Households that drink strong, short coffee want a moka pot that makes six small cups at once on an ordinary gas or electric hob. One person fills it, closes it with wet hands, watches it brew, then lifts and pours with one bare hand. It is rinsed by hand after every use. Scale or fine grounds may block the coffee's path while the heat stays on, so the pot must relieve itself.

Worn parts are replaced from the trade's six-cup spares, which the pot must accept: a gasket 55 × 71 × 3 mm, a flat or dished filter plate of 64 mm, and a funnel with a 66 mm rim and 82 mm length. Whatever touches water or coffee must be fit for food, to the standard for its material.

The maker is a general kitchenware firm with foundry, press, spinning, machining, moulding, welding, plating, painting and assembly shops, and the usual hardware suppliers.

| Need | Target or limit |
|---|---|
| Yearly volume | 200,000 |
| Coffee water delivered | at least 270 ml |
| Ground coffee, loose at 3 ml/g | at least 25 g |
| Finished coffee held for serving | at least 350 ml |
| Height; length, lid shut | at most 240; 220 mm |
| Empty mass | at most 900 g |
| Hob | stands within a 145 mm plate and bridges an 80 mm opening |
| Brewing pressure | tight at 1.5 bar, closed by hand with 5 N m at most |
| Pressure relief | opens at 2 to 3 bar; passes the steam of 0.8 kW |
| Proof pressure | 6 bar, no permanent set |
| Handle | 60 N upward or sideways at mid-grip |
| Lid | opens 95° or more and stays; stays shut at 80° of pouring tilt |

**Design reasoning**

**What the pressure asks**

The pot brews at 1.5 bar and may reach 3 bar when blocked. Over a sealing edge of 68.8 mm, 3 bar pushes top and boiler apart with 0.3 × 3,718 mm² = 1.1 kN. That force, the heat of the hob and the 60 N handle load set most sections. The spares fix the diameters round the joint.

**One ring to close three gaps**

The joint must seal boiler to room, seal round the funnel, and hold the filter plate. One gasket does all three if boiler edge and funnel rim lie almost level. The rim is 0.8 mm thick in a recess 0.7 mm deep, so it stands 0.1 mm proud. The drawn squeeze is 0.35 mm on the edge (12%) and 0.45 mm on the rim (15%). With a 0.5 mm spare rim, 0.15 mm of squeeze remains there.

A bayonet would close faster, but it stops at a fixed height: a gasket that has taken 0.35 mm of set would no longer seal. A screw follows the wear. The thread is M75 × 2.5, since its 72.3 mm bore must let the 71 mm gasket through. About two turns engage; 1.1 kN over some 550 mm² of flank is 2 MPa. The gasket is the stop, and 1.25 mm of travel remains before metal meets metal.

**A boiler wider than its neck**

The room is about 100 mm across its facets at the floor, behind a 62 mm neck. A steel core cannot leave it. A casting open below, with a floor pressed in, would need a joint over the flame that holds 0.3 × 7,850 = 2.4 kN. A one-piece gravity die casting in A356 round a sand core has no such joint.

The tube's mouth lies 10 mm above the floor and the fill ends 61 mm above the base, just below the valve. Between them a mean area of 6,550 mm² × 47 mm gives 308 ml, or about 300 ml after the funnel's metal. Some 78 ml stays behind, which keeps the floor wet until the gurgle warns the user.

**Ten sides for a wet hand**

On a round body of 100 mm, with wet friction of 0.2, 5 N m needs a 250 N squeeze. Facets give the fingers an edge. Flat walls bend, though: six facets 53 mm wide would see 0.3 × 53² / (2 × 3.2²) = 41 MPa at 3 bar. Ten facets 33 mm wide see 16 MPa. The 4 mm floor sees 0.75 × 0.3 × (50/4)² = 35 MPa.

**Relief when the coffee path blocks**

A ball closes a 2.2 mm inlet. Its spring has a rate of 0.224 N/mm and is pressed 4.16 mm, giving 0.93 N; over 3.8 mm² that is 2.4 bar. A length error of 0.4 mm moves this by only 0.24 bar. The spring pushes its washer against the folded rim, which must hold it down on a turned shoulder; that shoulder then sets the load. The brass body screws into a 9 mm deep boss, because the 3.2 mm wall alone, less 0.5 mm for the spot-face, would leave only 1.3 turns behind the seal's counterbore. Its hexagon seats on a spot-face 0.5 mm deep, since a cast facet may not be flat.

**Coffee up, and not back**

The funnel's cup gives π/4 × 59.4² × 33 = 91 ml above the sieve. Water enters through 271 holes and leaves through 169 in the filter plate, all 0.8 mm. Coffee then climbs a column and leaves by two side outlets under a cap, which turns it away from the lid. The outlets start 12 mm below the rim; about 420 ml fits beneath them.

Six ribs limit the plate's bulging. They end 0.1 mm above the plate's seat so that a flat spare fits. The dished plate has 1.6 mm to move before it meets them.

**Handle and lid on one pin**

A handle on the boiler would put the hand in the burner's hot air. On the upper chamber the grip's lower end is 92 mm above the hob, and the finger space is about 35 mm at 42 mm below the rim. Screws through the wall would add leak paths, so a hooded lug outside takes a wedge tenon and a 2.5 mm spring pin.

When the pot is lifted, its weight turns it about the pin until the handle's strut bears on the wall 21 mm below. For a 60 N snatch the strut carries 60 × 62 / 21 = 177 N. Sideways load goes through the tenon's flanks, which have 0.06 mm of play in all. A tenon 6 mm thick at the pin would see an estimated 44 MPa beside the pin hole, where phenolic breaks at about 50. Bending stress falls with the square of the thickness, so the tenon is 9 mm thick: 44 × (6/9)² = 20 MPa, a margin of 2.5. To keep its cheeks as thick, the lug is 16 mm wide, and the handle 17 mm.

The same pin carries the lid's ears. The heel meets the handle's head at 105°, about 20° past balance. The lid's centre of mass lies above the pin, so its weight still closes it at 90° of pouring tilt.

**Processes at 200,000 a year**

Chamber and lid are pressure die castings with even walls of about 2 mm. Thread and gasket groove are undercuts, so they are turned, and the seats with them. Handle and knob are moulded phenolic, which neither softens nor conducts much. Funnel, sieve and plate are pressed from 0.8 mm aluminium sheet; holes no smaller than the thickness spare the punches. The gasket is cut from silicone sheet. The valve body is turned from hexagon bar and its spring is coiled. Ball, washer, O-ring, hinge pin and knob screw are bought. Castings are painted outside only.

**Order of assembly**

Ball, spring and washer go into the valve body, whose rim is folded; the O-ring follows and the valve is screwed into the boiler. The sieve is laid in the funnel and a bead rolled over it. The knob is screwed to the lid. The handle is pushed home and drilled through the lug's holes, the lid laid on and the pin driven. Plate and gasket go into the chamber, the funnel into the boiler, and the top is screwed on.

**Check against the brief**

| Target | Verdict |
|---|---|
| Yearly volume | not shown: castings, mouldings and pressings have their own tools, and bought parts are stock sizes, but cycle times and the number of dies must be worked out, first for the cored boiler |
| Water delivered | met, about 300 ml |
| Ground coffee | met, 91 ml or 30 g |
| Coffee held | met, about 420 ml |
| Height; length | met, 212.5; about 190 mm |
| Mass | met by estimate, about 750 g; to be weighed |
| Hob | met: 102 mm standing face, 112 mm over corners |
| Tight at 1.5 bar with 5 N m | to be tested; estimated need 2 to 4 N m with the pot's own 0.8 mm funnel rim |
| Relief at 2 to 3 bar | to be tested on each valve; 2.4 bar calculated, 2.2 to 2.7 with 0.4 mm of length error |
| Steam of 0.8 kW | to be tested; estimated 0.6 g/s, or 1.3 kW |
| Proof at 6 bar | to be tested; the floor reaches about 70 MPa |
| Handle, 60 N | to be tested, upward and sideways; estimated margin 2.5 sideways |
| Lid | met: 105°, stays open; shut at 80° of tilt |
| Standard spares | met on size: gasket of 71 mm pressed into a 70.8 mm groove, plate of 64 in 64.4, funnel rim of 66 in 66.4; sealing on a thin rim is open, see below |
| Food contact | shown only for copper in chamber and lid: they are EN AC-44300, with at most 0.1% copper where EN 601 allows 0.6%; the commoner A380 holds 3 to 4%. Every part that touches water or coffee, these two included, still needs a certificate to the standard for its material |
| Bare-hand grip | to be tested |

Sideways load is the handle's weak case, and its 20 MPa is an estimate. A handle that snaps drops boiling coffee, so the 60 N tests must be passed before release. The top should be tightened by its facets. The full 12% squeeze may take up to 11 N m, over the 5 N m allowed. The joint should seal earlier, but a 0.5 mm spare rim is touched only after 0.2 mm of squeeze on the edge. The torque to seal it is still to be worked out before release; if it exceeds 5 N m, the sealing edge must be narrowed. The gasket's groove is cut in the thickest part of the casting, where pores may open, so first castings need a leak test. Nothing shuts off the heat.

design.py (build123d, millimetres) builds the pieces and their assembly, and ends with product, the parts list, where each made piece names the folder of its shop programs. Its other words: bodies: what moves as one, the first standing still; joins: how the copies of a body hold; joints: a tree, each at 0 in the pose drawn; after: joints that move first; holds_by: the pair that keeps a setting, or hand, or load; flexible: thin and springy; stops: copies that meet at the end of a range; springs: their two ends; order: each copy with the way it comes from, and how far; show: about six seconds of the product at work; set: formed after fitting; comes_out: pulls right out; yearly: how many are made in a year; spec: the ratings, loads, sizes and flows of such a product.

FILE: design.py
"""Ten-sided six-cup moka pot."""
from math import cos, radians, sin, sqrt, tan

from build123d import *


SIDES = 10
CORNER = 1 / cos(radians(180 / SIDES))  # size over corners / size over facets
INSIDE_R = 3  # inside corners of the castings
EDGE_R = 1  # between facets, and on other cast edges
ROOT_R = 0.6  # at the roots of the ribs, and in the lug's socket
DRAFT = 1
STOCK = 1.1  # left on cast faces that are turned
SHEET = 0.8  # funnel, sieve and filter plate

# Screw joint, M75 x 2.5, for the standard six-cup spares: gasket 55 x 71, plate 64, funnel 66 x 82
THREAD_D, THREAD_PITCH, THREAD_CHAMFER, NUT_BORE = 75, 2.5, 1.6, 72.3
THREAD_PLAY = 0.3  # comes off the boiler's thread, at crest, flanks and root
GASKET_D, GASKET_BORE, GASKET_T, GASKET_SQUEEZE = 71, 55, 3, 0.35
GROOVE_D, GASKET_LIP_D, GASKET_LIP_T = 70.8, 69.4, 0.8  # the gasket is pushed past the lip into its groove
LAND_D, LAND_H = 68.8, 2.4  # the boiler's sealing edge, which passes inside the lip
PLATE_D, PLATE_DISH_D, PLATE_DISH_H = 64, 48, 1.5
FUNNEL_RIM_D, FUNNEL_L, RIM_RECESS = 66, 82, 0.7
SEAT_PLAY = 0.4
NECK_D = THREAD_D - THREAD_PLAY

# Boiler
BASE_R, BOILER_LEAN = 56.5, 9
FOOT_R, FOOT_ANGLE = 51, 30
WAIST, WAIST_FILLET, SHOULDER_ANGLE = (33.5, 81.5), 3.2, 22
BOILER_H, NECK_THREAD_L, NECK_BORE, NECK_BORE_END, BORE_CHAMFER = 96, 10, 62, 76, 0.8
BOILER_WALL, BOILER_FLOOR = 3.2, 4
VALVE_Z, VALVE_BEARING = 65, 234
PAD_D, PAD_DEPTH = 11, 9  # boss behind the valve

# Safety valve, from the underside of its hexagon
HEX_AF, HEX_H, HEX_FACE_D, VALVE_RIM_T, VALVE_MOUTH_D = 8, 2.2, 7.4, 0.5, 4
WASHER_D, WASHER_BORE, WASHER_T, WASHER_PLAY = 5, 2.2, 0.3, 0.1  # ISO 7089 M2, on a shoulder level with the hexagon's face
VALVE_D, VALVE_PITCH, SHANK_L, SHANK_RELIEF, SHANK_CHAMFER = 6, 0.75, 9, 1.5, 0.5  # M6 x 0.75
VALVE_BORE, INLET_D, SEAT_Z, DRILL_POINT = 3.8, 2.2, -7.3, 118
BALL_D, VALVE_LIFT = 25.4 / 8, 0.8  # ball of 1/8 inch, and how far 3 bar lift it
SPRING_D, SPRING_WIRE, SPRING_COILS, SPRING_FREE = 3.2, 0.3, 13, 11.6  # opens at 2.4 bar
SEAL_BORE, SEAL_CORD = 5, 1  # O-ring 5 x 1, squeezed radially in the shank's relief
GLAND_D, GLAND_DEPTH, GLAND_LEAD = 6.6, 1.7, 0.3
SPOTFACE_D, SPOTFACE_DEPTH = 13, 0.5  # under the hexagon, with room for a socket
VALVE_RIM_BORE = WASHER_D + WASHER_PLAY
VALVE_RIM_D = VALVE_RIM_BORE + 2 * VALVE_RIM_T
VALVE_H = HEX_H + WASHER_T + VALVE_RIM_T
BALL_Z = SEAT_Z + sqrt(BALL_D ** 2 - INLET_D ** 2) / 2  # it lies on the inlet's edge
SPRING_Z = BALL_Z + sqrt(BALL_D ** 2 - (SPRING_D - 2 * SPRING_WIRE) ** 2) / 2  # and in the spring's end coil
SPRING_L = HEX_H - SPRING_Z

# Funnel and filters, from the top of the funnel's rim
CUP_D, CUP_DEPTH, CONE_ANGLE, TUBE_D = 61, 34.5, 25, 14
DRAW_R, BEAD_R, SIEVE_GAP = 2.4, 0.8, 0.15
HOLE_D, HOLE_PITCH, SIEVE_RINGS, PLATE_RINGS = 0.8, 3, 9, 7
FUNNEL_Z = BOILER_H - RIM_RECESS + SHEET
CUP_BORE, TUBE_BORE = CUP_D - 2 * SHEET, TUBE_D - 2 * SHEET
SIEVE_D = CUP_BORE - 2 * SIEVE_GAP
BEND = tan(radians(45 - CONE_ANGLE / 2))  # tangent length of the bends at the cone, for a radius of 1
SIEVE_Z = -CUP_DEPTH + DRAW_R * BEND - sqrt(DRAW_R ** 2 - (DRAW_R - SIEVE_GAP) ** 2)  # it lies on the bend
CONE_END = -CUP_DEPTH - (CUP_BORE - TUBE_BORE) / 2 * tan(radians(CONE_ANGLE))

# Upper chamber, from the middle of its rim
RIM_Z, RIM_R, CHAMBER_LEAN, CHAMBER_H = 180.5, 55.5, 7.8, 94.5
COLLAR_D, COLLAR_H, COLLAR_TAPER, FLARE_ANGLE = 82, 16.5, 1.5, 30
WALL, FLOOR_T, FLOOR_ANGLE, GUTTER_R = 2, 2.5, 10, 36.5
COLUMN_TOP, COLUMN_BORE, COLUMN_TAPER = -6.5, 7, 2.5
OUTLET_Z, OUTLET_H, OUTLET_WEB = -12, 3, 4
RELIEF_D, RELIEF_W, PLATE_LEDGE_D = 75.4, 3.8, 60
RIBS, RIB_SPAN, RIB_T, RIB_GAP, RIB_DRAFT = 6, (11, 18), 1.6, 0.1, 4  # they end just short of the plate's ledge
BACKING_X, BACKING_LEAN = 51, 3  # flat that thickens the corner behind the lug
SPOUT_KNEE, SPOUT_LEAN, SPOUT_L = (-72, -12), 31, 52
SPOUT_HALF_ANGLE, SPOUT_NOSE_R, SPOUT_DEPTH = 35.5, 3.5, 30
LIP_R, LIP_TURN, LIP_TIP, LIP_CREST_X = 13, 60, (-82, -7), -73
COLLAR_TOP = COLLAR_H - CHAMBER_H
GASKET_TOP = BOILER_H - RIM_Z + GASKET_T - GASKET_SQUEEZE
RELIEF_TOP = GASKET_TOP - GASKET_T - GASKET_LIP_T
GUTTER_Z, HEADROOM = COLLAR_TOP, 1  # lowest place of the bowl, and least room over the plate

# Hinge, lug and handle, from the pin's axis
PIN_X, PIN_Z = 62, -1.5
# A light spring pin, ISO 13337, grips lug and tenon without bursting the phenolic
PIN_D, PIN_L, PIN_WALL, PIN_SLOT, PIN_CHAMFER = 2.5, 22, 0.25, 0.3, 0.5
LUG_TOP, LUG_ROOT_R = 7.5, 1.5
LUG_BACK, LUG_HEEL, LUG_ROOT = (7.7, LUG_TOP), (5.5, -14.5), (-14.5, -18.5)
LUG_W, LUG_ROOF, HANDLE_W = 16, 1.8, 17
SOCKET_W, SOCKET_DRAFT = 8.8, 1.5  # under the roof; socket and tenon widen downward alike
TENON_PLAY, TENON_CLEAR, TENON_LEAD = 0.06, 0.5, 1.3  # across its flanks, before its nose and top, and at its hole's mouths
BACK_ARC = (18, LUG_TOP), (32.5, -10.5), (43, -29)
GRIP_END = (28, -86.5), (46.5, -86.5)
GRIP_ARC = (22.3, -40.5), (26.2, -59.5)
THROAT, STRUT_END = (12.5, -21), (-14.5, -25.5)
RECESS = (11.3, LUG_TOP), (9.5, -11), (5.8, -12.5)
BACK_ROUND, RECESS_R, HANDLE_EDGE_R = 5, 3.5, 1

# Lid, from the middle of its underside
LID_H, LID_EDGE_H, LID_TOP_R, LID_OPEN = 13.5, 2.2, 7, 105
LID_WALL, LID_BOSS_T, HEEL_T, LID_DRAFT, SCREW_HOLE = 1.8, 3, 3, 3, 3.8
SKIRT_H, SKIRT_T, SKIRT_PLAY, SKIRT_REACH, SKIRT_ROOT_R = 2, 1.4, 0.45, 42, 0.5  # centres the lid in the rim
TONGUE_TIP, TONGUE_END, TONGUE_PITCH = (-69.5, 1.7), (-30, 8.6), 7.5
TONGUE_TIP_W, TONGUE_W, TONGUE_ROOT_X, TONGUE_BEVEL = 14, 42, -48.5, 12
EAR_R, EAR_CORNER_R, EAR_ROOT_X, EAR_BLEND_R, EAR_HOLE = 5, 2, 34, 1.5, 2.7
EAR_T, EAR_PLAY = 3.4, 0.3
HEEL_X = PIN_X - LUG_TOP * tan(radians(LID_OPEN / 2))  # meets the handle when the lid is open

# Knob
KNOB_D, KNOB_H, KNOB_BALL_Z, KNOB_FOOT_D = 18, 18.5, 7.5, 10
KNOB_FLATS, KNOB_BLEND_R, KNOB_EDGE_R = 15, 2, 0.5
SCREW_D, SCREW_L, SCREW_HEAD_D, SCREW_HEAD_H = 3.5, 13, 6.6, 2.9
PILOT_D, PILOT_DEPTH = 3, 11.5


def slope(angle):
    return tan(radians(angle))


HINGE = Plane.XZ.shift_origin((PIN_X, 0, PIN_Z))
FACET = Rot(Z=VALVE_BEARING) * Pos((BASE_R - VALVE_Z * slope(BOILER_LEAN)) / CORNER, 0, VALVE_Z)
VALVE = Plane(FACET * Plane((0, 0, 0), x_dir=(0, 1, 0), z_dir=(1, 0, slope(BOILER_LEAN) / CORNER)).location).offset(-SPOTFACE_DEPTH)  # on the spot-face, square to its facet
UP = (Align.CENTER, Align.CENTER, Align.MIN)
DOWN = (Align.CENTER, Align.CENTER, Align.MAX)


def faceted(*levels, corner_r=EDGE_R):
    """A ten-sided body through levels of (height, radius over corners)."""
    with BuildPart() as body:
        for z, r in levels:
            with BuildSketch(Plane.XY.offset(z)) as level:
                RegularPolygon(r, SIDES)
                fillet(level.vertices(), corner_r)
        loft(ruled=True)
    return body.part


def turned(*points):
    """A body of revolution about Z through points of (radius, height) or (radius, height, fillet)."""
    with BuildPart() as body:
        with BuildSketch(Plane.XZ) as section:
            Polygon(*[p[:2] for p in points], align=None)
            for r, z, radius in [p for p in points if len(p) == 3]:
                fillet(section.vertices().sort_by_distance((r, z, 0))[0], radius)
        revolve(axis=Axis.Z)
    return body.part


def boiler_facets(bottom, top, inset=0, corner_r=EDGE_R):
    r = BASE_R - inset * CORNER / cos(radians(BOILER_LEAN))
    return faceted(*[(z, r - z * slope(BOILER_LEAN)) for z in (bottom, top)], corner_r=corner_r)


def shoulder_z(r):
    return WAIST[1] - (r - WAIST[0]) * slope(SHOULDER_ANGLE)


def boiler_room():
    """The water room and the neck, as the core leaves them."""
    bore = NECK_BORE / 2 - STOCK
    with BuildPart() as room:
        add(boiler_facets(BOILER_FLOOR, BOILER_H, BOILER_WALL, 2 * INSIDE_R))
        fillet(room.edges().group_by(Axis.Z)[0], INSIDE_R)
        add(turned((0, 0), (BASE_R, 0), (BASE_R, shoulder_z(BASE_R) - BOILER_FLOOR),
                   (bore, shoulder_z(bore) - BOILER_FLOOR, INSIDE_R), (bore, BOILER_H), (0, BOILER_H)), mode=Mode.INTERSECT)
        roof = room.faces().filter_by(GeomType.CONE).sort_by(SortBy.AREA)[-1]
        fillet([e for e in roof.edges() if e.center().Z < NECK_BORE_END], INSIDE_R / 2)
        with Locations(VALVE):
            Cone(PAD_D / 2, PAD_D / 2 + PAD_DEPTH / 5, PAD_DEPTH, align=DOWN, mode=Mode.SUBTRACT)
        fillet(room.edges(Select.LAST), INSIDE_R / 2)
    return room.part


def boiler_outline():
    """Foot, shoulder, waist, neck and sealing edge, which bound the facets."""
    r, out, step = NECK_D / 2, BASE_R + 1, BOILER_H - LAND_H
    return [(FOOT_R, 0), (out, (out - FOOT_R) * slope(FOOT_ANGLE)), (out, shoulder_z(out)), (*WAIST, WAIST_FILLET),
            (r, BOILER_H - NECK_THREAD_L), (r, step - THREAD_CHAMFER), (r - THREAD_CHAMFER, step),
            (LAND_D / 2, step, EDGE_R), (LAND_D / 2, BOILER_H)]


def funnel_seat():
    """Section of the neck's bore, with the recess in which the funnel's rim lies nearly flush with the sealing edge."""
    r, z = (FUNNEL_RIM_D + SEAT_PLAY) / 2, BOILER_H - RIM_RECESS
    return [(r, BOILER_H), (r, z), (NECK_BORE / 2 + BORE_CHAMFER, z), (NECK_BORE / 2, z - BORE_CHAMFER),
            (NECK_BORE / 2, NECK_BORE_END)]


def make_boiler():
    with BuildPart() as boiler:
        add(boiler_facets(0, BOILER_H))
        add(turned((0, 0), *boiler_outline(), (0, BOILER_H)), mode=Mode.INTERSECT)
        add(boiler_room(), mode=Mode.SUBTRACT)
        add(turned((0, BOILER_H), *funnel_seat(), (0, NECK_BORE_END)), mode=Mode.SUBTRACT)
        with Locations(VALVE):
            Cylinder(SPOTFACE_D / 2, HEX_H, align=UP, mode=Mode.SUBTRACT)
            CounterBoreHole(VALVE_D / 2, GLAND_D / 2, GLAND_DEPTH, PAD_DEPTH + 1)
            CounterSinkHole(GLAND_D / 2, GLAND_D / 2 + GLAND_LEAD, GLAND_DEPTH, 90)
    return boiler.part


def chamber_facets(inset=0, corner_r=EDGE_R):
    r = RIM_R - inset * CORNER / cos(radians(CHAMBER_LEAN))
    return faceted(*[(z, r + z * slope(CHAMBER_LEAN)) for z in (-CHAMBER_H, 0)], corner_r=corner_r)


def spout(inset=0):
    """A round-nosed vee that runs up the spout's keel and bends over into the lip."""
    knee = Plane((SPOUT_KNEE[0], 0, SPOUT_KNEE[1]), x_dir=(1, 0, slope(SPOUT_LEAN)), z_dir=(-slope(SPOUT_LEAN), 0, 1))
    apex = SPOUT_NOSE_R - (SPOUT_NOSE_R - inset) / sin(radians(SPOUT_HALF_ANGLE))
    half = (SPOUT_DEPTH - apex) * slope(SPOUT_HALF_ANGLE)
    with BuildPart() as trough:
        with BuildSketch(knee) as vee:
            Polygon((apex, 0), (SPOUT_DEPTH, -half), (SPOUT_DEPTH, half), align=None)
            fillet(vee.vertices().sort_by(Axis.X)[0], SPOUT_NOSE_R - inset)
        extrude(amount=-SPOUT_L)
        revolve(vee.sketch, Axis(knee.from_local_coords((-LIP_R, 0)), (0, -1, 0)), LIP_TURN)
    return trough.part


def below_rim(reach=100):
    """All that lies under the rim, which curves down to the tip of the lip."""
    with BuildPart() as below:
        with BuildSketch(Plane.XZ):
            with BuildLine():
                TangentArc((LIP_CREST_X, 0), LIP_TIP, tangent=(-1, 0))
                Polyline(LIP_TIP, (-reach, LIP_TIP[1] - 2), (-reach, -2 * reach), (reach, -2 * reach), (reach, 0), (LIP_CREST_X, 0))
            make_face()
        extrude(amount=reach, both=True)
    return below.part


def lug_side(back=(LUG_HEEL, LUG_BACK)):
    """The lug as seen along the pin; its front is rounded about the pin to clear the lid."""
    nose = (-sqrt(LUG_TOP ** 2 - PIN_Z ** 2), -PIN_Z)
    with BuildSketch() as side:
        with BuildLine():
            Polyline(nose, (LUG_ROOT[0], -PIN_Z), LUG_ROOT, *back, (0, LUG_TOP))
            RadiusArc((0, LUG_TOP), nose, -LUG_TOP)
        make_face()
    return side.sketch


def tenon(play=0, clear=0):
    """A wedge round the pin's axis; without play and clearance it is the lug's socket."""
    r, roof = LUG_TOP - LUG_ROOF - clear, LUG_TOP - LUG_ROOF
    front, back, bottom = -r / cos(radians(CHAMBER_LEAN)), LUG_BACK[0] + 1, LUG_ROOT[1]
    with BuildPart() as wedge:
        with BuildSketch() as side:
            Polygon((front + r * slope(CHAMBER_LEAN), r), (front + bottom * slope(CHAMBER_LEAN), bottom), (back, bottom), (back, r), align=None)
            fillet(side.vertices().sort_by_distance((front, r))[0], r)
        extrude(amount=LUG_W / 2, taper=DRAFT if play else 0)
        split(bisect_by=Plane((0, roof, (SOCKET_W - play) / 2), z_dir=(0, slope(SOCKET_DRAFT), 1)), keep=Keep.BOTTOM)
        flank = wedge.faces().sort_by(Axis.Z)[-1]
        fillet([e for e in flank.edges() if e.center().X < back - 1 and e.center().Y > bottom + 1], ROOT_R)
        mirror(about=Plane.XY)
    return wedge.part


def lug():
    """A hood, open behind and below, whose roof and front tie its cheeks together."""
    height = LUG_TOP - LUG_ROOT[1]
    with BuildPart() as hood:
        with BuildSketch(HINGE):
            add(lug_side())
        extrude(amount=LUG_W, both=True)
        with BuildSketch(Plane.YZ):
            with Locations((0, PIN_Z + LUG_TOP - height / 2)):
                Trapezoid(LUG_W, height, 90 - DRAFT, rotation=180)
        extrude(amount=2 * PIN_X, mode=Mode.INTERSECT)
        add(HINGE * tenon(), mode=Mode.SUBTRACT)
    return hood.part


def column_r(z):
    """Radius of the column's bore."""
    return COLUMN_BORE / 2 + (COLUMN_TOP - WALL - z) * slope(COLUMN_TAPER)


def floor_z(r):
    """Height of the conical floor's underside."""
    return GASKET_TOP + SHEET + HEADROOM + (PLATE_LEDGE_D / 2 - r) * slope(FLOOR_ANGLE)


def bowl():
    """The room for the coffee, round the column."""
    foot = column_r(floor_z(0)) + WALL
    gutter_start = (floor_z(0) + FLOOR_T - GUTTER_Z) / slope(FLOOR_ANGLE)
    with BuildPart() as room:
        add(turned((0, 0), (0, COLUMN_TOP), (column_r(COLUMN_TOP) + WALL, COLUMN_TOP, EDGE_R),
                   (foot, floor_z(foot) + FLOOR_T, INSIDE_R), (gutter_start, GUTTER_Z), (GUTTER_R, GUTTER_Z, INSIDE_R),
                   (RIM_R, GUTTER_Z + (RIM_R - GUTTER_R) * slope(FLARE_ANGLE)), (RIM_R, 0)))
        add(chamber_facets(WALL, INSIDE_R), mode=Mode.INTERSECT)
        low = room.edges().filter_by_position(Axis.Z, GUTTER_Z, GUTTER_Z + 2 * INSIDE_R)
        fillet([e for e in low if e.geom_type not in (GeomType.CIRCLE, GeomType.LINE)], INSIDE_R / 2)
        split(bisect_by=Plane((BACKING_X, 0, 0), z_dir=(1, 0, -slope(BACKING_LEAN))), keep=Keep.BOTTOM)
        add(spout(WALL))
    return room.part


def riser():
    """Section of the cone above the filter plate and of the column's bore."""
    ledge, foot = PLATE_LEDGE_D / 2, column_r(floor_z(0))
    return [(ledge - HEADROOM, floor_z(ledge - HEADROOM), EDGE_R), (foot, floor_z(foot), INSIDE_R),
            (COLUMN_BORE / 2, COLUMN_TOP - WALL, EDGE_R), (0, COLUMN_TOP - WALL)]


def collar_seats():
    """Section of the thread, its relief, the gasket's lip and groove, and the filter plate's seat."""
    plate_r, relief_z, groove_z = (PLATE_D + SEAT_PLAY) / 2, RELIEF_TOP - RELIEF_W, GASKET_TOP - GASKET_T
    return [(THREAD_D / 2, -CHAMBER_H), (THREAD_D / 2, relief_z), (RELIEF_D / 2, relief_z), (RELIEF_D / 2, RELIEF_TOP),
            (GASKET_LIP_D / 2, RELIEF_TOP, GASKET_LIP_T / 2), (GASKET_LIP_D / 2, groove_z), (GROOVE_D / 2, groove_z),
            (GROOVE_D / 2, GASKET_TOP), (plate_r, GASKET_TOP), (plate_r, GASKET_TOP + SHEET), (PLATE_LEDGE_D / 2, GASKET_TOP + SHEET)]


def underside(seats):
    """The room under the floor, with the ribs that keep a filter plate from bulging far under pressure."""
    tips = GASKET_TOP + SHEET + RIB_GAP
    with BuildPart() as room:
        add(turned((0, -CHAMBER_H), *seats, *riser()))
        with BuildSketch(Plane.XY.offset(tips)):
            with PolarLocations(sum(RIB_SPAN) / 2, RIBS):
                SlotOverall(RIB_SPAN[1] - RIB_SPAN[0], RIB_T)
        extrude(amount=floor_z(0) - tips, taper=-RIB_DRAFT, mode=Mode.SUBTRACT)
        fillet(room.edges(Select.NEW), ROOT_R)
    return room.part


def chamber_outside():
    """Collar, facets, spout and lug as one solid."""
    r, out = COLLAR_D / 2, RIM_R + 1
    with BuildPart() as shell:
        add(chamber_facets())
        add(turned((0, COLLAR_TOP), (r, COLLAR_TOP), (out, COLLAR_TOP + (out - r) * slope(FLARE_ANGLE)), (out, 0), (0, 0)), mode=Mode.INTERSECT)
        add(turned((0, -CHAMBER_H), (r - COLLAR_H * slope(COLLAR_TAPER), -CHAMBER_H, EDGE_R / 2), (r, COLLAR_TOP), (0, COLLAR_TOP)))
        fillet(shell.edges().filter_by(GeomType.CIRCLE).filter_by_position(Axis.Z, COLLAR_TOP - 0.1, COLLAR_TOP + 0.1), EDGE_R)
        add(spout())
        add(below_rim(), mode=Mode.INTERSECT)
        add(lug())
        fillet([e for e in shell.edges(Select.NEW) if e.length > LUG_W], LUG_ROOT_R)
    return shell.part


def make_chamber():
    with BuildPart() as chamber:
        add(chamber_outside())
        add(bowl(), mode=Mode.SUBTRACT)
        add(underside(collar_seats()), mode=Mode.SUBTRACT)
        with Locations(*[(0, side * (OUTLET_WEB + COLUMN_BORE) / 2, OUTLET_Z) for side in (1, -1)]):
            Box(2 * COLUMN_BORE, COLUMN_BORE, OUTLET_H, align=UP, mode=Mode.SUBTRACT)
        with Locations(HINGE):
            Cylinder(PIN_D / 2, LUG_W, mode=Mode.SUBTRACT)
    return chamber.part


def tongue(inset=0):
    """The gabled cover of the spout."""
    (x0, z0), (x1, z1) = TONGUE_TIP, TONGUE_END
    tip, root = TONGUE_TIP_W / 2 - inset / 2, TONGUE_W / 2 - inset
    with BuildPart() as cover:
        for x, z in (TONGUE_TIP, TONGUE_END):
            with BuildSketch(Plane.YZ.offset(x)):
                eave = z - inset - TONGUE_W * slope(TONGUE_PITCH)
                Polygon((0, z - inset), (-TONGUE_W, eave), (0, z - LID_H), (TONGUE_W, eave), align=None)
        loft()
        with BuildSketch():
            Polygon((x0 + inset, -tip), (TONGUE_ROOT_X, -root), (x1, -root), (x1, root), (TONGUE_ROOT_X, root), (x0 + inset, tip), align=None)
        extrude(amount=LID_H, taper=TONGUE_BEVEL, mode=Mode.INTERSECT)
    return cover.part

def ears():
    """The heel of the lid, with an ear on each side of the lug."""
    top, half = PIN_Z + LUG_TOP, LUG_W / 2 + EAR_PLAY + EAR_T
    back = PIN_X + EAR_R
    with BuildPart() as heel:
        with BuildSketch(Plane.XZ) as side:
            with BuildLine():
                Polyline((back, 0), (back - top * slope(LID_DRAFT), top), (EAR_ROOT_X, top), (EAR_ROOT_X, 0), (PIN_X - EAR_R, 0))
                ThreePointArc((PIN_X - EAR_R, 0), (PIN_X, -EAR_R), (back, 0))
            make_face()
            fillet(side.vertices().group_by(Axis.Y)[-1].sort_by(Axis.X)[-1], EAR_CORNER_R)
        extrude(amount=half, both=True)
        with BuildSketch(Plane.YZ) as end:
            Trapezoid(2 * half, top, 90 - LID_DRAFT, align=(Align.CENTER, Align.MIN))
            fillet(end.vertices().group_by(Axis.Y)[-1], EDGE_R)
            Trapezoid(2 * half, top, 90 - LID_DRAFT, rotation=180, align=(Align.CENTER, Align.MIN))
        extrude(amount=2 * PIN_X, mode=Mode.INTERSECT)
    return heel.part

def lug_gap():
    """The room between the ears."""
    top, half = PIN_Z + LUG_TOP, LUG_W / 2 + EAR_PLAY
    with BuildPart() as gap:
        for z in (-top, 0, top):
            with BuildSketch(Plane.XY.offset(z)):
                with Locations((HEEL_X + (top - abs(z)) * slope(2 * LID_DRAFT), 0)):
                    Rectangle(4 * EAR_R, 2 * (half + abs(z) * slope(2 * DRAFT)), align=(Align.MIN, Align.CENTER))
        loft(ruled=True)
    return gap.part


def lid_hollow():
    """The underside of pyramid and tongue, with a flat for the knob's screw."""
    edge_r, r = RIM_R - LID_EDGE_H * slope(LID_DRAFT), RIM_R - (WALL + SKIRT_PLAY + SKIRT_T) * CORNER
    pitch = (LID_H - LID_EDGE_H) / (edge_r - LID_TOP_R)
    edge_h, top = LID_EDGE_H + (edge_r - r) * pitch - LID_WALL, LID_H - LID_BOSS_T
    with BuildPart() as hollow:
        add(faceted((-SKIRT_H, r), (edge_h, r - (edge_h + SKIRT_H) * slope(2 * LID_DRAFT)), (top, r - (top - edge_h) / pitch), corner_r=INSIDE_R))
        fillet(hollow.edges().filter_by_position(Axis.Z, edge_h - 0.1, edge_h + 0.1), EDGE_R)
        split(bisect_by=Plane((HEEL_X - HEEL_T, 0, 0), z_dir=(1, 0, 0.5)), keep=Keep.BOTTOM)
        add(tongue(LID_WALL))
    return hollow.part


def lid_outside():
    r = RIM_R - (WALL + SKIRT_PLAY) * CORNER
    with BuildPart() as lid:
        add(faceted((-SKIRT_H, r - SKIRT_H * slope(CHAMBER_LEAN)), (0, r), corner_r=INSIDE_R))
        add(faceted((0, RIM_R), (LID_EDGE_H, RIM_R - LID_EDGE_H * slope(LID_DRAFT)), (LID_H, LID_TOP_R)))
        seat = lid.faces().filter_by(Axis.Z).sort_by(Axis.Z)[1]
        fillet(seat.inner_wires()[0].edges(), SKIRT_ROOT_R)
        with BuildSketch(Plane.XZ):  # the skirt leaves spout and hinge free
            Rectangle(2 * RIM_R, SKIRT_H, align=(Align.CENTER, Align.MAX))
            Trapezoid(2 * SKIRT_REACH, SKIRT_H, 60, rotation=180, align=(Align.CENTER, Align.MIN), mode=Mode.SUBTRACT)
        extrude(amount=RIM_R, both=True, mode=Mode.SUBTRACT)
        add(ears())
        fillet([e for e in lid.edges(Select.NEW) if abs(e.center().Y) > LUG_W / 2 + EAR_T], EAR_BLEND_R)
        add(tongue())
        add(lug_gap(), mode=Mode.SUBTRACT)
    return lid.part


def make_lid():
    with BuildPart() as lid:
        add(lid_outside())
        add(lid_hollow(), mode=Mode.SUBTRACT)
        with Locations((0, 0, LID_H)):
            Hole(SCREW_HOLE / 2)
        with Locations(HINGE):
            Hole(EAR_HOLE / 2)
    return lid.part


def handle_body():
    """The handle without its pin hole and the notch in its strut; it parts on its middle plane."""
    back = ThreePointArc(*BACK_ARC)
    r, half = back.radius, HANDLE_W / 2
    with BuildPart() as handle:
        with BuildSketch() as outline:
            with BuildLine():
                Polyline(BACK_ARC[0], LUG_BACK, LUG_HEEL, LUG_ROOT, STRUT_END, THROAT)
                grip = ThreePointArc(*GRIP_ARC, GRIP_END[0])
                TangentArc(grip @ 0, THROAT, tangent=-(grip % 0))
                Polyline(*GRIP_END, BACK_ARC[-1])
                ThreePointArc(*BACK_ARC)
            make_face()
            for corner in (THROAT, *GRIP_END):
                fillet(outline.vertices().sort_by_distance(corner)[0], 2 * HANDLE_EDGE_R)
        extrude(amount=half, taper=DRAFT)
        face = handle.faces().sort_by(Axis.Z)[-1]
        fillet([e for e in face.edges() if e.center().X > THROAT[0] or e.center().Y < THROAT[1]], HANDLE_EDGE_R)
        with BuildSketch(Plane(back.arc_center, x_dir=(1, 0, 0), z_dir=(0, -1, 0))):  # rounded back
            with BuildLine():
                start, end = (r + 0.1, half - BACK_ROUND + 1), (r - BACK_ROUND - 0.5, half + 0.1)
                SagittaArc(start, end, -1)
                Polyline(end, (r + 0.1, half + 0.1), start)
            make_face()
        revolve(axis=Axis(back.arc_center, (0, 0, 1)), mode=Mode.SUBTRACT)
        with BuildSketch(Plane.XY.offset(LUG_W / 2)) as recess:  # clears the lid's ear
            Polygon((RECESS[0][0], LUG_TOP + 1), (0, LUG_TOP + 1), (0, RECESS[2][1]), RECESS[2], RECESS[1], align=None)
            fillet(recess.vertices().sort_by_distance(RECESS[1])[0], RECESS_R)
        extrude(amount=half, taper=-2 * DRAFT, mode=Mode.SUBTRACT)
        mirror(about=Plane.XY)
        add(tenon(TENON_PLAY, TENON_CLEAR))
        with Locations(*[Rot(X=turn) * Pos(Z=SOCKET_W / 2 - TENON_LEAD) for turn in (0, 180)]):  # keeps the pin off the hole's edges
            Cone(PIN_D / 3, PIN_D / 3 + TENON_LEAD + 1, TENON_LEAD + 1, align=UP, mode=Mode.SUBTRACT)
    return handle.part


def make_handle():
    with BuildPart() as handle:
        add(handle_body())
        add(HINGE.to_local_coords(chamber_facets()), mode=Mode.SUBTRACT)
        Hole(PIN_D / 2)  # drilled through the lug's holes, with the handle pushed home
    return handle.part


def make_knob():
    r, grip_h = KNOB_D / 2, KNOB_H - KNOB_BALL_Z
    with BuildPart() as knob:
        with BuildSketch(Plane.XZ):
            with BuildLine():
                side = Line((r, KNOB_H), (r - grip_h * slope(DRAFT), KNOB_BALL_Z))
                TangentArc(side @ 1, (KNOB_FOOT_D / 2, 0), tangent=side % 1)
                Polyline((KNOB_FOOT_D / 2, 0), (0, 0), (0, KNOB_H), (r, KNOB_H))
            make_face()
        revolve(axis=Axis.Z)
        with BuildSketch(Plane.YZ):
            with Locations((0, KNOB_H / 2)):
                Trapezoid(KNOB_FLATS, KNOB_H, 90 - DRAFT, rotation=180)
        extrude(amount=KNOB_D, both=True, mode=Mode.INTERSECT)
        flats = knob.faces().filter_by(GeomType.PLANE).filter_by(Axis.Z, reverse=True)
        fillet([e for e in flats.edges() if e.center().Z < KNOB_H - 1], KNOB_BLEND_R)
        fillet(knob.edges().group_by(Axis.Z)[-1], KNOB_EDGE_R)
        Cone(PILOT_D / 2 + PILOT_DEPTH * slope(DRAFT / 2), PILOT_D / 2, PILOT_DEPTH, align=UP, mode=Mode.SUBTRACT)
    return knob.part


def funnel_outside(rim_r=FUNNEL_RIM_D / 2):
    """Section of the funnel's outer face, from the rim down to the end of its tube."""
    r, tube = CUP_D / 2, TUBE_D / 2
    return [(rim_r, -SHEET), (r, -SHEET, DRAW_R - SHEET), (r, -CUP_DEPTH - SHEET * BEND, DRAW_R + SHEET),
            (tube, CONE_END - SHEET * BEND, DRAW_R - SHEET), (tube, -FUNNEL_L)]


def funnel_inside(rim_r=FUNNEL_RIM_D / 2):
    """Section of the funnel's inner face, likewise."""
    r, tube = CUP_BORE / 2, TUBE_BORE / 2
    return [(rim_r, 0), (r, 0, DRAW_R), (r, -CUP_DEPTH, DRAW_R), (tube, CONE_END, DRAW_R), (tube, -FUNNEL_L)]


def plain_funnel():
    return turned(*funnel_outside(), *funnel_inside()[::-1])


def make_funnel():
    with BuildPart() as funnel:
        add(plain_funnel())
        rise = sqrt((BEAD_R + SHEET) ** 2 - (SHEET + SIEVE_GAP) ** 2)
        with BuildSketch(Plane.XZ):  # bead, rolled in over the sieve
            with Locations((CUP_D / 2, SIEVE_Z + SHEET + rise)):
                Circle(BEAD_R + SHEET)
                Rectangle(CUP_D, CUP_D, align=(Align.MAX, Align.CENTER), mode=Mode.INTERSECT)
        revolve(axis=Axis.Z)
        with Locations((0, 0, SIEVE_Z + SHEET + rise)):
            Torus(CUP_D / 2, BEAD_R, mode=Mode.SUBTRACT)
    return funnel.part


def perforation(rings):
    """Centres of the filter holes: one in the middle, and six more on each ring than on the last."""
    return [(0, 0)] + [(ring * HOLE_PITCH * cos(radians(60 * k / ring)), ring * HOLE_PITCH * sin(radians(60 * k / ring)))
                       for ring in range(1, rings + 1) for k in range(6 * ring)]


def make_sieve():
    with BuildPart() as sieve:
        with BuildSketch():
            Circle(SIEVE_D / 2)
            with Locations(*perforation(SIEVE_RINGS)):
                Circle(HOLE_D / 2, mode=Mode.SUBTRACT)
        extrude(amount=SHEET)
    return sieve.part


def make_filter_plate():
    r, h = PLATE_DISH_D / 2, PLATE_DISH_H
    underside = [(0, -h), (r, -h), (r + h, 0), (PLATE_D / 2, 0)]
    with BuildPart() as plate:
        add(turned(*underside, *[(x, z + SHEET) for x, z in underside[::-1]]))
        with Locations(*perforation(PLATE_RINGS)):
            Hole(HOLE_D / 2)
    return plate.part


def make_gasket():
    with BuildPart() as gasket:
        with BuildSketch():
            Circle(GASKET_D / 2)
            Circle(GASKET_BORE / 2, mode=Mode.SUBTRACT)
        extrude(amount=GASKET_T)
    return gasket.part


def open_valve_body(top):
    """The valve body as turned, with its rim standing up to top."""
    r, rim, bore, inlet = VALVE_D / 2, VALVE_RIM_D / 2, VALVE_BORE / 2, INLET_D / 2
    with BuildPart() as body:
        add(turned((inlet, -SHANK_L), (r - SHANK_CHAMFER, -SHANK_L), (r, SHANK_CHAMFER - SHANK_L), (r, -SHANK_RELIEF),
                   (SEAL_BORE / 2, -SHANK_RELIEF), (SEAL_BORE / 2, 0), (HEX_AF, 0),
                   (HEX_AF, HEX_H - (HEX_AF - HEX_FACE_D / 2) * slope(30)), (HEX_FACE_D / 2, HEX_H), (rim, HEX_H), (rim, top),
                   (VALVE_RIM_BORE / 2, top), (VALVE_RIM_BORE / 2, HEX_H), (bore, HEX_H),
                   (bore, SEAT_Z + (bore - inlet) / slope(DRILL_POINT / 2)), (inlet, SEAT_Z)))
        with BuildSketch():
            RegularPolygon(HEX_AF / 2, 6, major_radius=False)
        extrude(amount=SHANK_L, both=True, mode=Mode.INTERSECT)
    return body.part


def make_valve_body():
    under, mouth, rim = HEX_H + WASHER_T, VALVE_MOUTH_D / 2, VALVE_RIM_D / 2
    with BuildPart() as body:
        add(open_valve_body(under))
        add(turned((mouth, under), (rim, under), (rim, VALVE_H, 0.4), (mouth, VALVE_H)))  # rim, folded over the washer
    return body.part


def make_valve_ball():
    with BuildPart() as ball:
        Sphere(BALL_D / 2)
    return ball.part


def make_valve_washer():
    with BuildPart() as washer:
        Cylinder(WASHER_D / 2, WASHER_T, align=UP)
        Hole(WASHER_BORE / 2)
    return washer.part


def make_valve_spring():
    with BuildPart() as spring:
        Cylinder(SPRING_D / 2, SPRING_L, align=UP)
        Hole(SPRING_D / 2 - SPRING_WIRE)
    return spring.part


def make_valve_seal():
    with BuildPart() as seal:
        Torus((SEAL_BORE + SEAL_CORD) / 2, SEAL_CORD / 2)
    return seal.part


def make_hinge_pin():
    with BuildPart() as pin:
        Cylinder(PIN_D / 2, PIN_L)
        chamfer(pin.edges().filter_by(GeomType.CIRCLE), PIN_CHAMFER, PIN_WALL / 2)
        Hole(PIN_D / 2 - PIN_WALL)
        with Locations((PIN_D / 2, 0)):
            Box(PIN_D, PIN_SLOT, PIN_L, mode=Mode.SUBTRACT)
    return pin.part


def make_knob_screw():
    r, head = SCREW_D / 2, SCREW_HEAD_D / 2
    with BuildPart() as screw:
        add(turned((0, -SCREW_L), (r / 5, -SCREW_L), (r, 0.8 * SCREW_D - SCREW_L), (r, 0), (head, 0), (head, SCREW_HEAD_H, 1.5), (0, SCREW_HEAD_H)))
        with Locations((0, 0, SCREW_HEAD_H)):
            for turn in (0, 90):
                Box(SCREW_D, 0.8, SCREW_HEAD_H / 2, rotation=(0, 0, turn), align=DOWN, mode=Mode.SUBTRACT)
    return screw.part


if __name__ == "__main__":
    rim, valve = Pos(Z=RIM_Z), VALVE.location
    assembly = Compound(children=[
        Location() * make_boiler(),  # Boiler-1
        valve * make_valve_body(),  # Valve body-1
        valve * Pos(Z=BALL_Z) * make_valve_ball(),  # Valve ball-1
        valve * Pos(Z=SPRING_Z) * make_valve_spring(),  # Valve spring-1
        valve * Pos(Z=HEX_H) * make_valve_washer(),  # Valve washer-1
        valve * Pos(Z=-GLAND_DEPTH / 2) * make_valve_seal(),  # Valve seal-1
        Pos(Z=FUNNEL_Z) * make_funnel(),  # Funnel-1
        Pos(Z=FUNNEL_Z + SIEVE_Z) * make_sieve(),  # Sieve-1
        rim * make_chamber(),  # Upper chamber-1
        rim * Pos(Z=GASKET_TOP) * make_filter_plate(),  # Filter plate-1
        rim * Pos(Z=GASKET_TOP - GASKET_T) * make_gasket(),  # Gasket-1
        rim * HINGE.location * make_handle(),  # Handle-1
        rim * HINGE.location * make_hinge_pin(),  # Hinge pin-1
        rim * make_lid(),  # Lid-1
        rim * Pos(Z=LID_H) * make_knob(),  # Knob-1
        rim * Pos(Z=LID_H - LID_BOSS_T) * Rot(X=180) * make_knob_screw(),  # Knob screw-1
    ])

# The red is a heat-proof paint; the base, threads, seats, the lug's socket and all that water or coffee touches stay bare
RED, BLACK = "#dc1428 paint", "#2b2b2b plastic"
OUTWARD = tuple(VALVE.z_dir)
GRIP = [96, 0, 130]  # where the hand holds the handle
TOP_OFF = 360 * NECK_THREAD_L / THREAD_PITCH  # degrees until the collar is clear of the neck


def on_valve(z):
    return tuple(VALVE.from_local_coords((0, 0, z)))


product = {
    "name": "Moka pot, six cups",
    "yearly": 200000,
    "pieces": {
        "Boiler": {"folder": "boiler", "material": "aluminium A356", "finish": RED, "inside": "aluminium", "threads": [
            {"male": True, "d": THREAD_D, "pitch": THREAD_PITCH, "from": [0, 0, BOILER_H - LAND_H], "to": [0, 0, BOILER_H - NECK_THREAD_L]},
            {"male": False, "d": VALVE_D, "pitch": VALVE_PITCH, "from": on_valve(-GLAND_DEPTH), "to": on_valve(-PAD_DEPTH)}]},
        "Upper chamber": {"folder": "chamber", "material": "aluminium EN AC-44300", "finish": RED, "inside": "aluminium", "threads": [
            {"male": False, "d": THREAD_D, "pitch": THREAD_PITCH, "from": [0, 0, -CHAMBER_H], "to": [0, 0, RELIEF_TOP - RELIEF_W]}]},
        "Lid": {"folder": "lid", "material": "aluminium EN AC-44300", "finish": RED, "inside": "aluminium"},
        "Handle": {"folder": "handle", "material": "bakelite", "finish": BLACK},
        "Knob": {"folder": "knob", "material": "bakelite", "finish": BLACK},
        "Funnel": {"folder": "funnel", "material": "aluminium 1050-H14", "finish": "aluminium", "set": True},
        "Sieve": {"folder": "sieve", "material": "aluminium 3003-H14", "finish": "aluminium"},
        "Filter plate": {"folder": "filter_plate", "material": "aluminium 5052-H32", "finish": "aluminium"},
        "Gasket": {"folder": "gasket", "material": "silicone", "finish": "white rubber"},
        "Valve body": {"folder": "valve_body", "material": "brass C260", "finish": "brass", "set": True, "threads": [
            {"male": True, "d": VALVE_D, "pitch": VALVE_PITCH, "from": [0, 0, -SHANK_RELIEF], "to": [0, 0, -SHANK_L]}]},
        "Valve ball": {"bought": f"BALL {BALL_D}", "material": "stainless steel 316", "finish": "stainless steel"},
        "Valve washer": {"bought": "ISO7089 M2", "material": "stainless steel 304", "finish": "stainless steel"},
        "Valve spring": {"folder": "valve_spring", "material": "stainless steel 304", "finish": "stainless steel"},
        "Valve seal": {"bought": "silicone O-ring 5 x 1, food grade", "material": "silicone", "finish": "white rubber", "grams": 0.02},
        "Hinge pin": {"bought": "slotted spring pin ISO 13337 2.5 x 22, light duty, stainless", "material": "stainless spring steel 301",
                      "finish": "stainless steel", "grams": 0.3, "flexible": True},
        # Its tip has a cutting flute, as phenolic needs
        "Knob screw": {"bought": "TAPPING 3.5x13", "material": "stainless steel 304", "finish": "stainless steel"},
    },
    "bodies": {
        "boiler": ["Boiler-1"],
        "ball": ["Valve ball-1"],
        "funnel": ["Funnel-1", "Sieve-1"],
        "top": ["Upper chamber-1", "Filter plate-1", "Gasket-1", "Handle-1", "Hinge pin-1"],
        "lid": ["Lid-1", "Knob-1", "Knob screw-1"],
    },
    "joins": [
        ["Hinge pin-1", "Upper chamber-1", "press"],
        ["Hinge pin-1", "Handle-1", "press"],
        ["Gasket-1", "Upper chamber-1", "press"],  # levered out by hand for cleaning, which frees the filter plate
        ["Sieve-1", "Funnel-1", "crimp"],
    ],
    "joints": [
        {"name": "unscrew", "type": "screw", "on": "boiler", "moves": "top", "at": [0, 0, BOILER_H], "axis": [0, 0, 1],
         "pitch": THREAD_PITCH, "range": [0, TOP_OFF], "comes_out": True, "holds_by": ["Gasket-1", "Boiler-1"]},
        # The funnel is lifted out once the top is put aside, and it may lie at any angle
        {"name": "funnel", "type": "slide", "on": "boiler", "moves": "funnel", "at": [0, 0, BOILER_H], "axis": [0, 0, 1],
         "range": [0, FUNNEL_L], "comes_out": True, "after": {"unscrew": TOP_OFF}, "holds_by": "hand"},
        {"name": "lid", "type": "hinge", "on": "top", "moves": "lid", "at": [PIN_X, 0, RIM_Z + PIN_Z], "axis": [0, 1, 0],
         "range": [0, LID_OPEN], "holds_by": "hand"},
        # Only steam reaches the ball, and the spring ends its lift
        {"name": "valve", "type": "slide", "on": "boiler", "moves": "ball", "at": on_valve(0), "axis": OUTWARD,
         "range": [0, VALVE_LIFT], "holds_by": "load"},
    ],
    "stops": [
        {"joint": "funnel", "at": 0, "between": ["Funnel-1", "Boiler-1"]},
        {"joint": "lid", "at": 0, "between": ["Lid-1", "Upper chamber-1"]},
        {"joint": "lid", "at": LID_OPEN, "between": ["Lid-1", "Handle-1"]},
        {"joint": "valve", "at": 0, "between": ["Valve ball-1", "Valve body-1"]},
    ],
    "springs": [{"copy": "Valve spring-1", "from": ["ball", on_valve(SPRING_Z)], "to": ["boiler", on_valve(HEX_H)]}],
    "order": [
        {"put": ["Boiler-1"]},
        {"group": "valve", "steps": [
            {"put": ["Valve body-1"]},
            {"put": ["Valve ball-1"], "from": OUTWARD, "travel": 15},
            {"put": ["Valve spring-1"], "from": OUTWARD, "travel": 12},
            {"put": ["Valve washer-1"], "from": OUTWARD, "travel": 8},  # held on its shoulder by the closing tool's pilot
            {"put": ["Valve seal-1"], "from": tuple(-VALVE.z_dir), "travel": 12}]},
        {"put": ["@valve"], "from": OUTWARD, "travel": 15},
        {"group": "funnel", "steps": [
            {"put": ["Funnel-1"]},
            {"put": ["Sieve-1"], "from": [0, 0, 1], "travel": 40}]},
        {"put": ["@funnel"], "from": [0, 0, 1], "travel": 90},
        {"group": "lid", "steps": [
            {"put": ["Lid-1"]},
            {"put": ["Knob-1"], "from": [0, 0, 1], "travel": 15},
            {"put": ["Knob screw-1"], "from": [0, 0, -1], "travel": 30}]},
        {"group": "top", "steps": [
            {"put": ["Upper chamber-1"]},
            {"put": ["Handle-1"], "from": [1, 0, 0], "travel": 30},
            {"put": ["@lid"], "from": [0, 0, 1], "travel": 25},
            {"put": ["Hinge pin-1"], "from": [0, -1, 0], "travel": 25},
            {"put": ["Filter plate-1"], "from": [0, 0, -1], "travel": 20},
            {"put": ["Gasket-1"], "from": [0, 0, -1], "travel": 20}]},
        {"put": ["@top"], "from": [0, 0, 1], "travel": 20},
    ],
    "show": [
        {"move": {"unscrew": 1080}, "seconds": 1.5},
        {"move": {"unscrew": 0}, "seconds": 1.5},
        {"move": {"valve": VALVE_LIFT}, "seconds": 0.4},
        {"move": {"valve": 0}, "seconds": 0.4},
        {"move": {"lid": LID_OPEN}, "seconds": 1.3},
        {"move": {"lid": 0}, "seconds": 1.2},
    ],

    "spec": {
        "size": [190, 107, 212], "grams": 750,
        "hot": {"Boiler-1": 140, "Upper chamber-1": 110},
        "loads": [
            {"in": "Boiler-1", "bar": 3},
            {"on": "Handle-1", "newtons": 60, "way": [0, 0, 1], "at": GRIP},  # the full pot, snatched up
            {"on": "Handle-1", "newtons": 60, "way": [0, 1, 0], "at": GRIP},  # the top, undone by its handle
            {"joint": "lid", "newtons": 20}],
        "flows": [
            {"of": "water", "bar": 1.5, "in": [0, 0, FUNNEL_Z - FUNNEL_L + 1], "out": [0, OUTLET_WEB / 2, RIM_Z + OUTLET_Z + OUTLET_H / 2]},
            {"of": "steam", "bar": 3, "in": on_valve(0.5 - SHANK_L), "out": on_valve(HEX_H - 1),
             "open": {"valve": VALVE_LIFT}, "shut": {"valve": 0}}],
    },
}
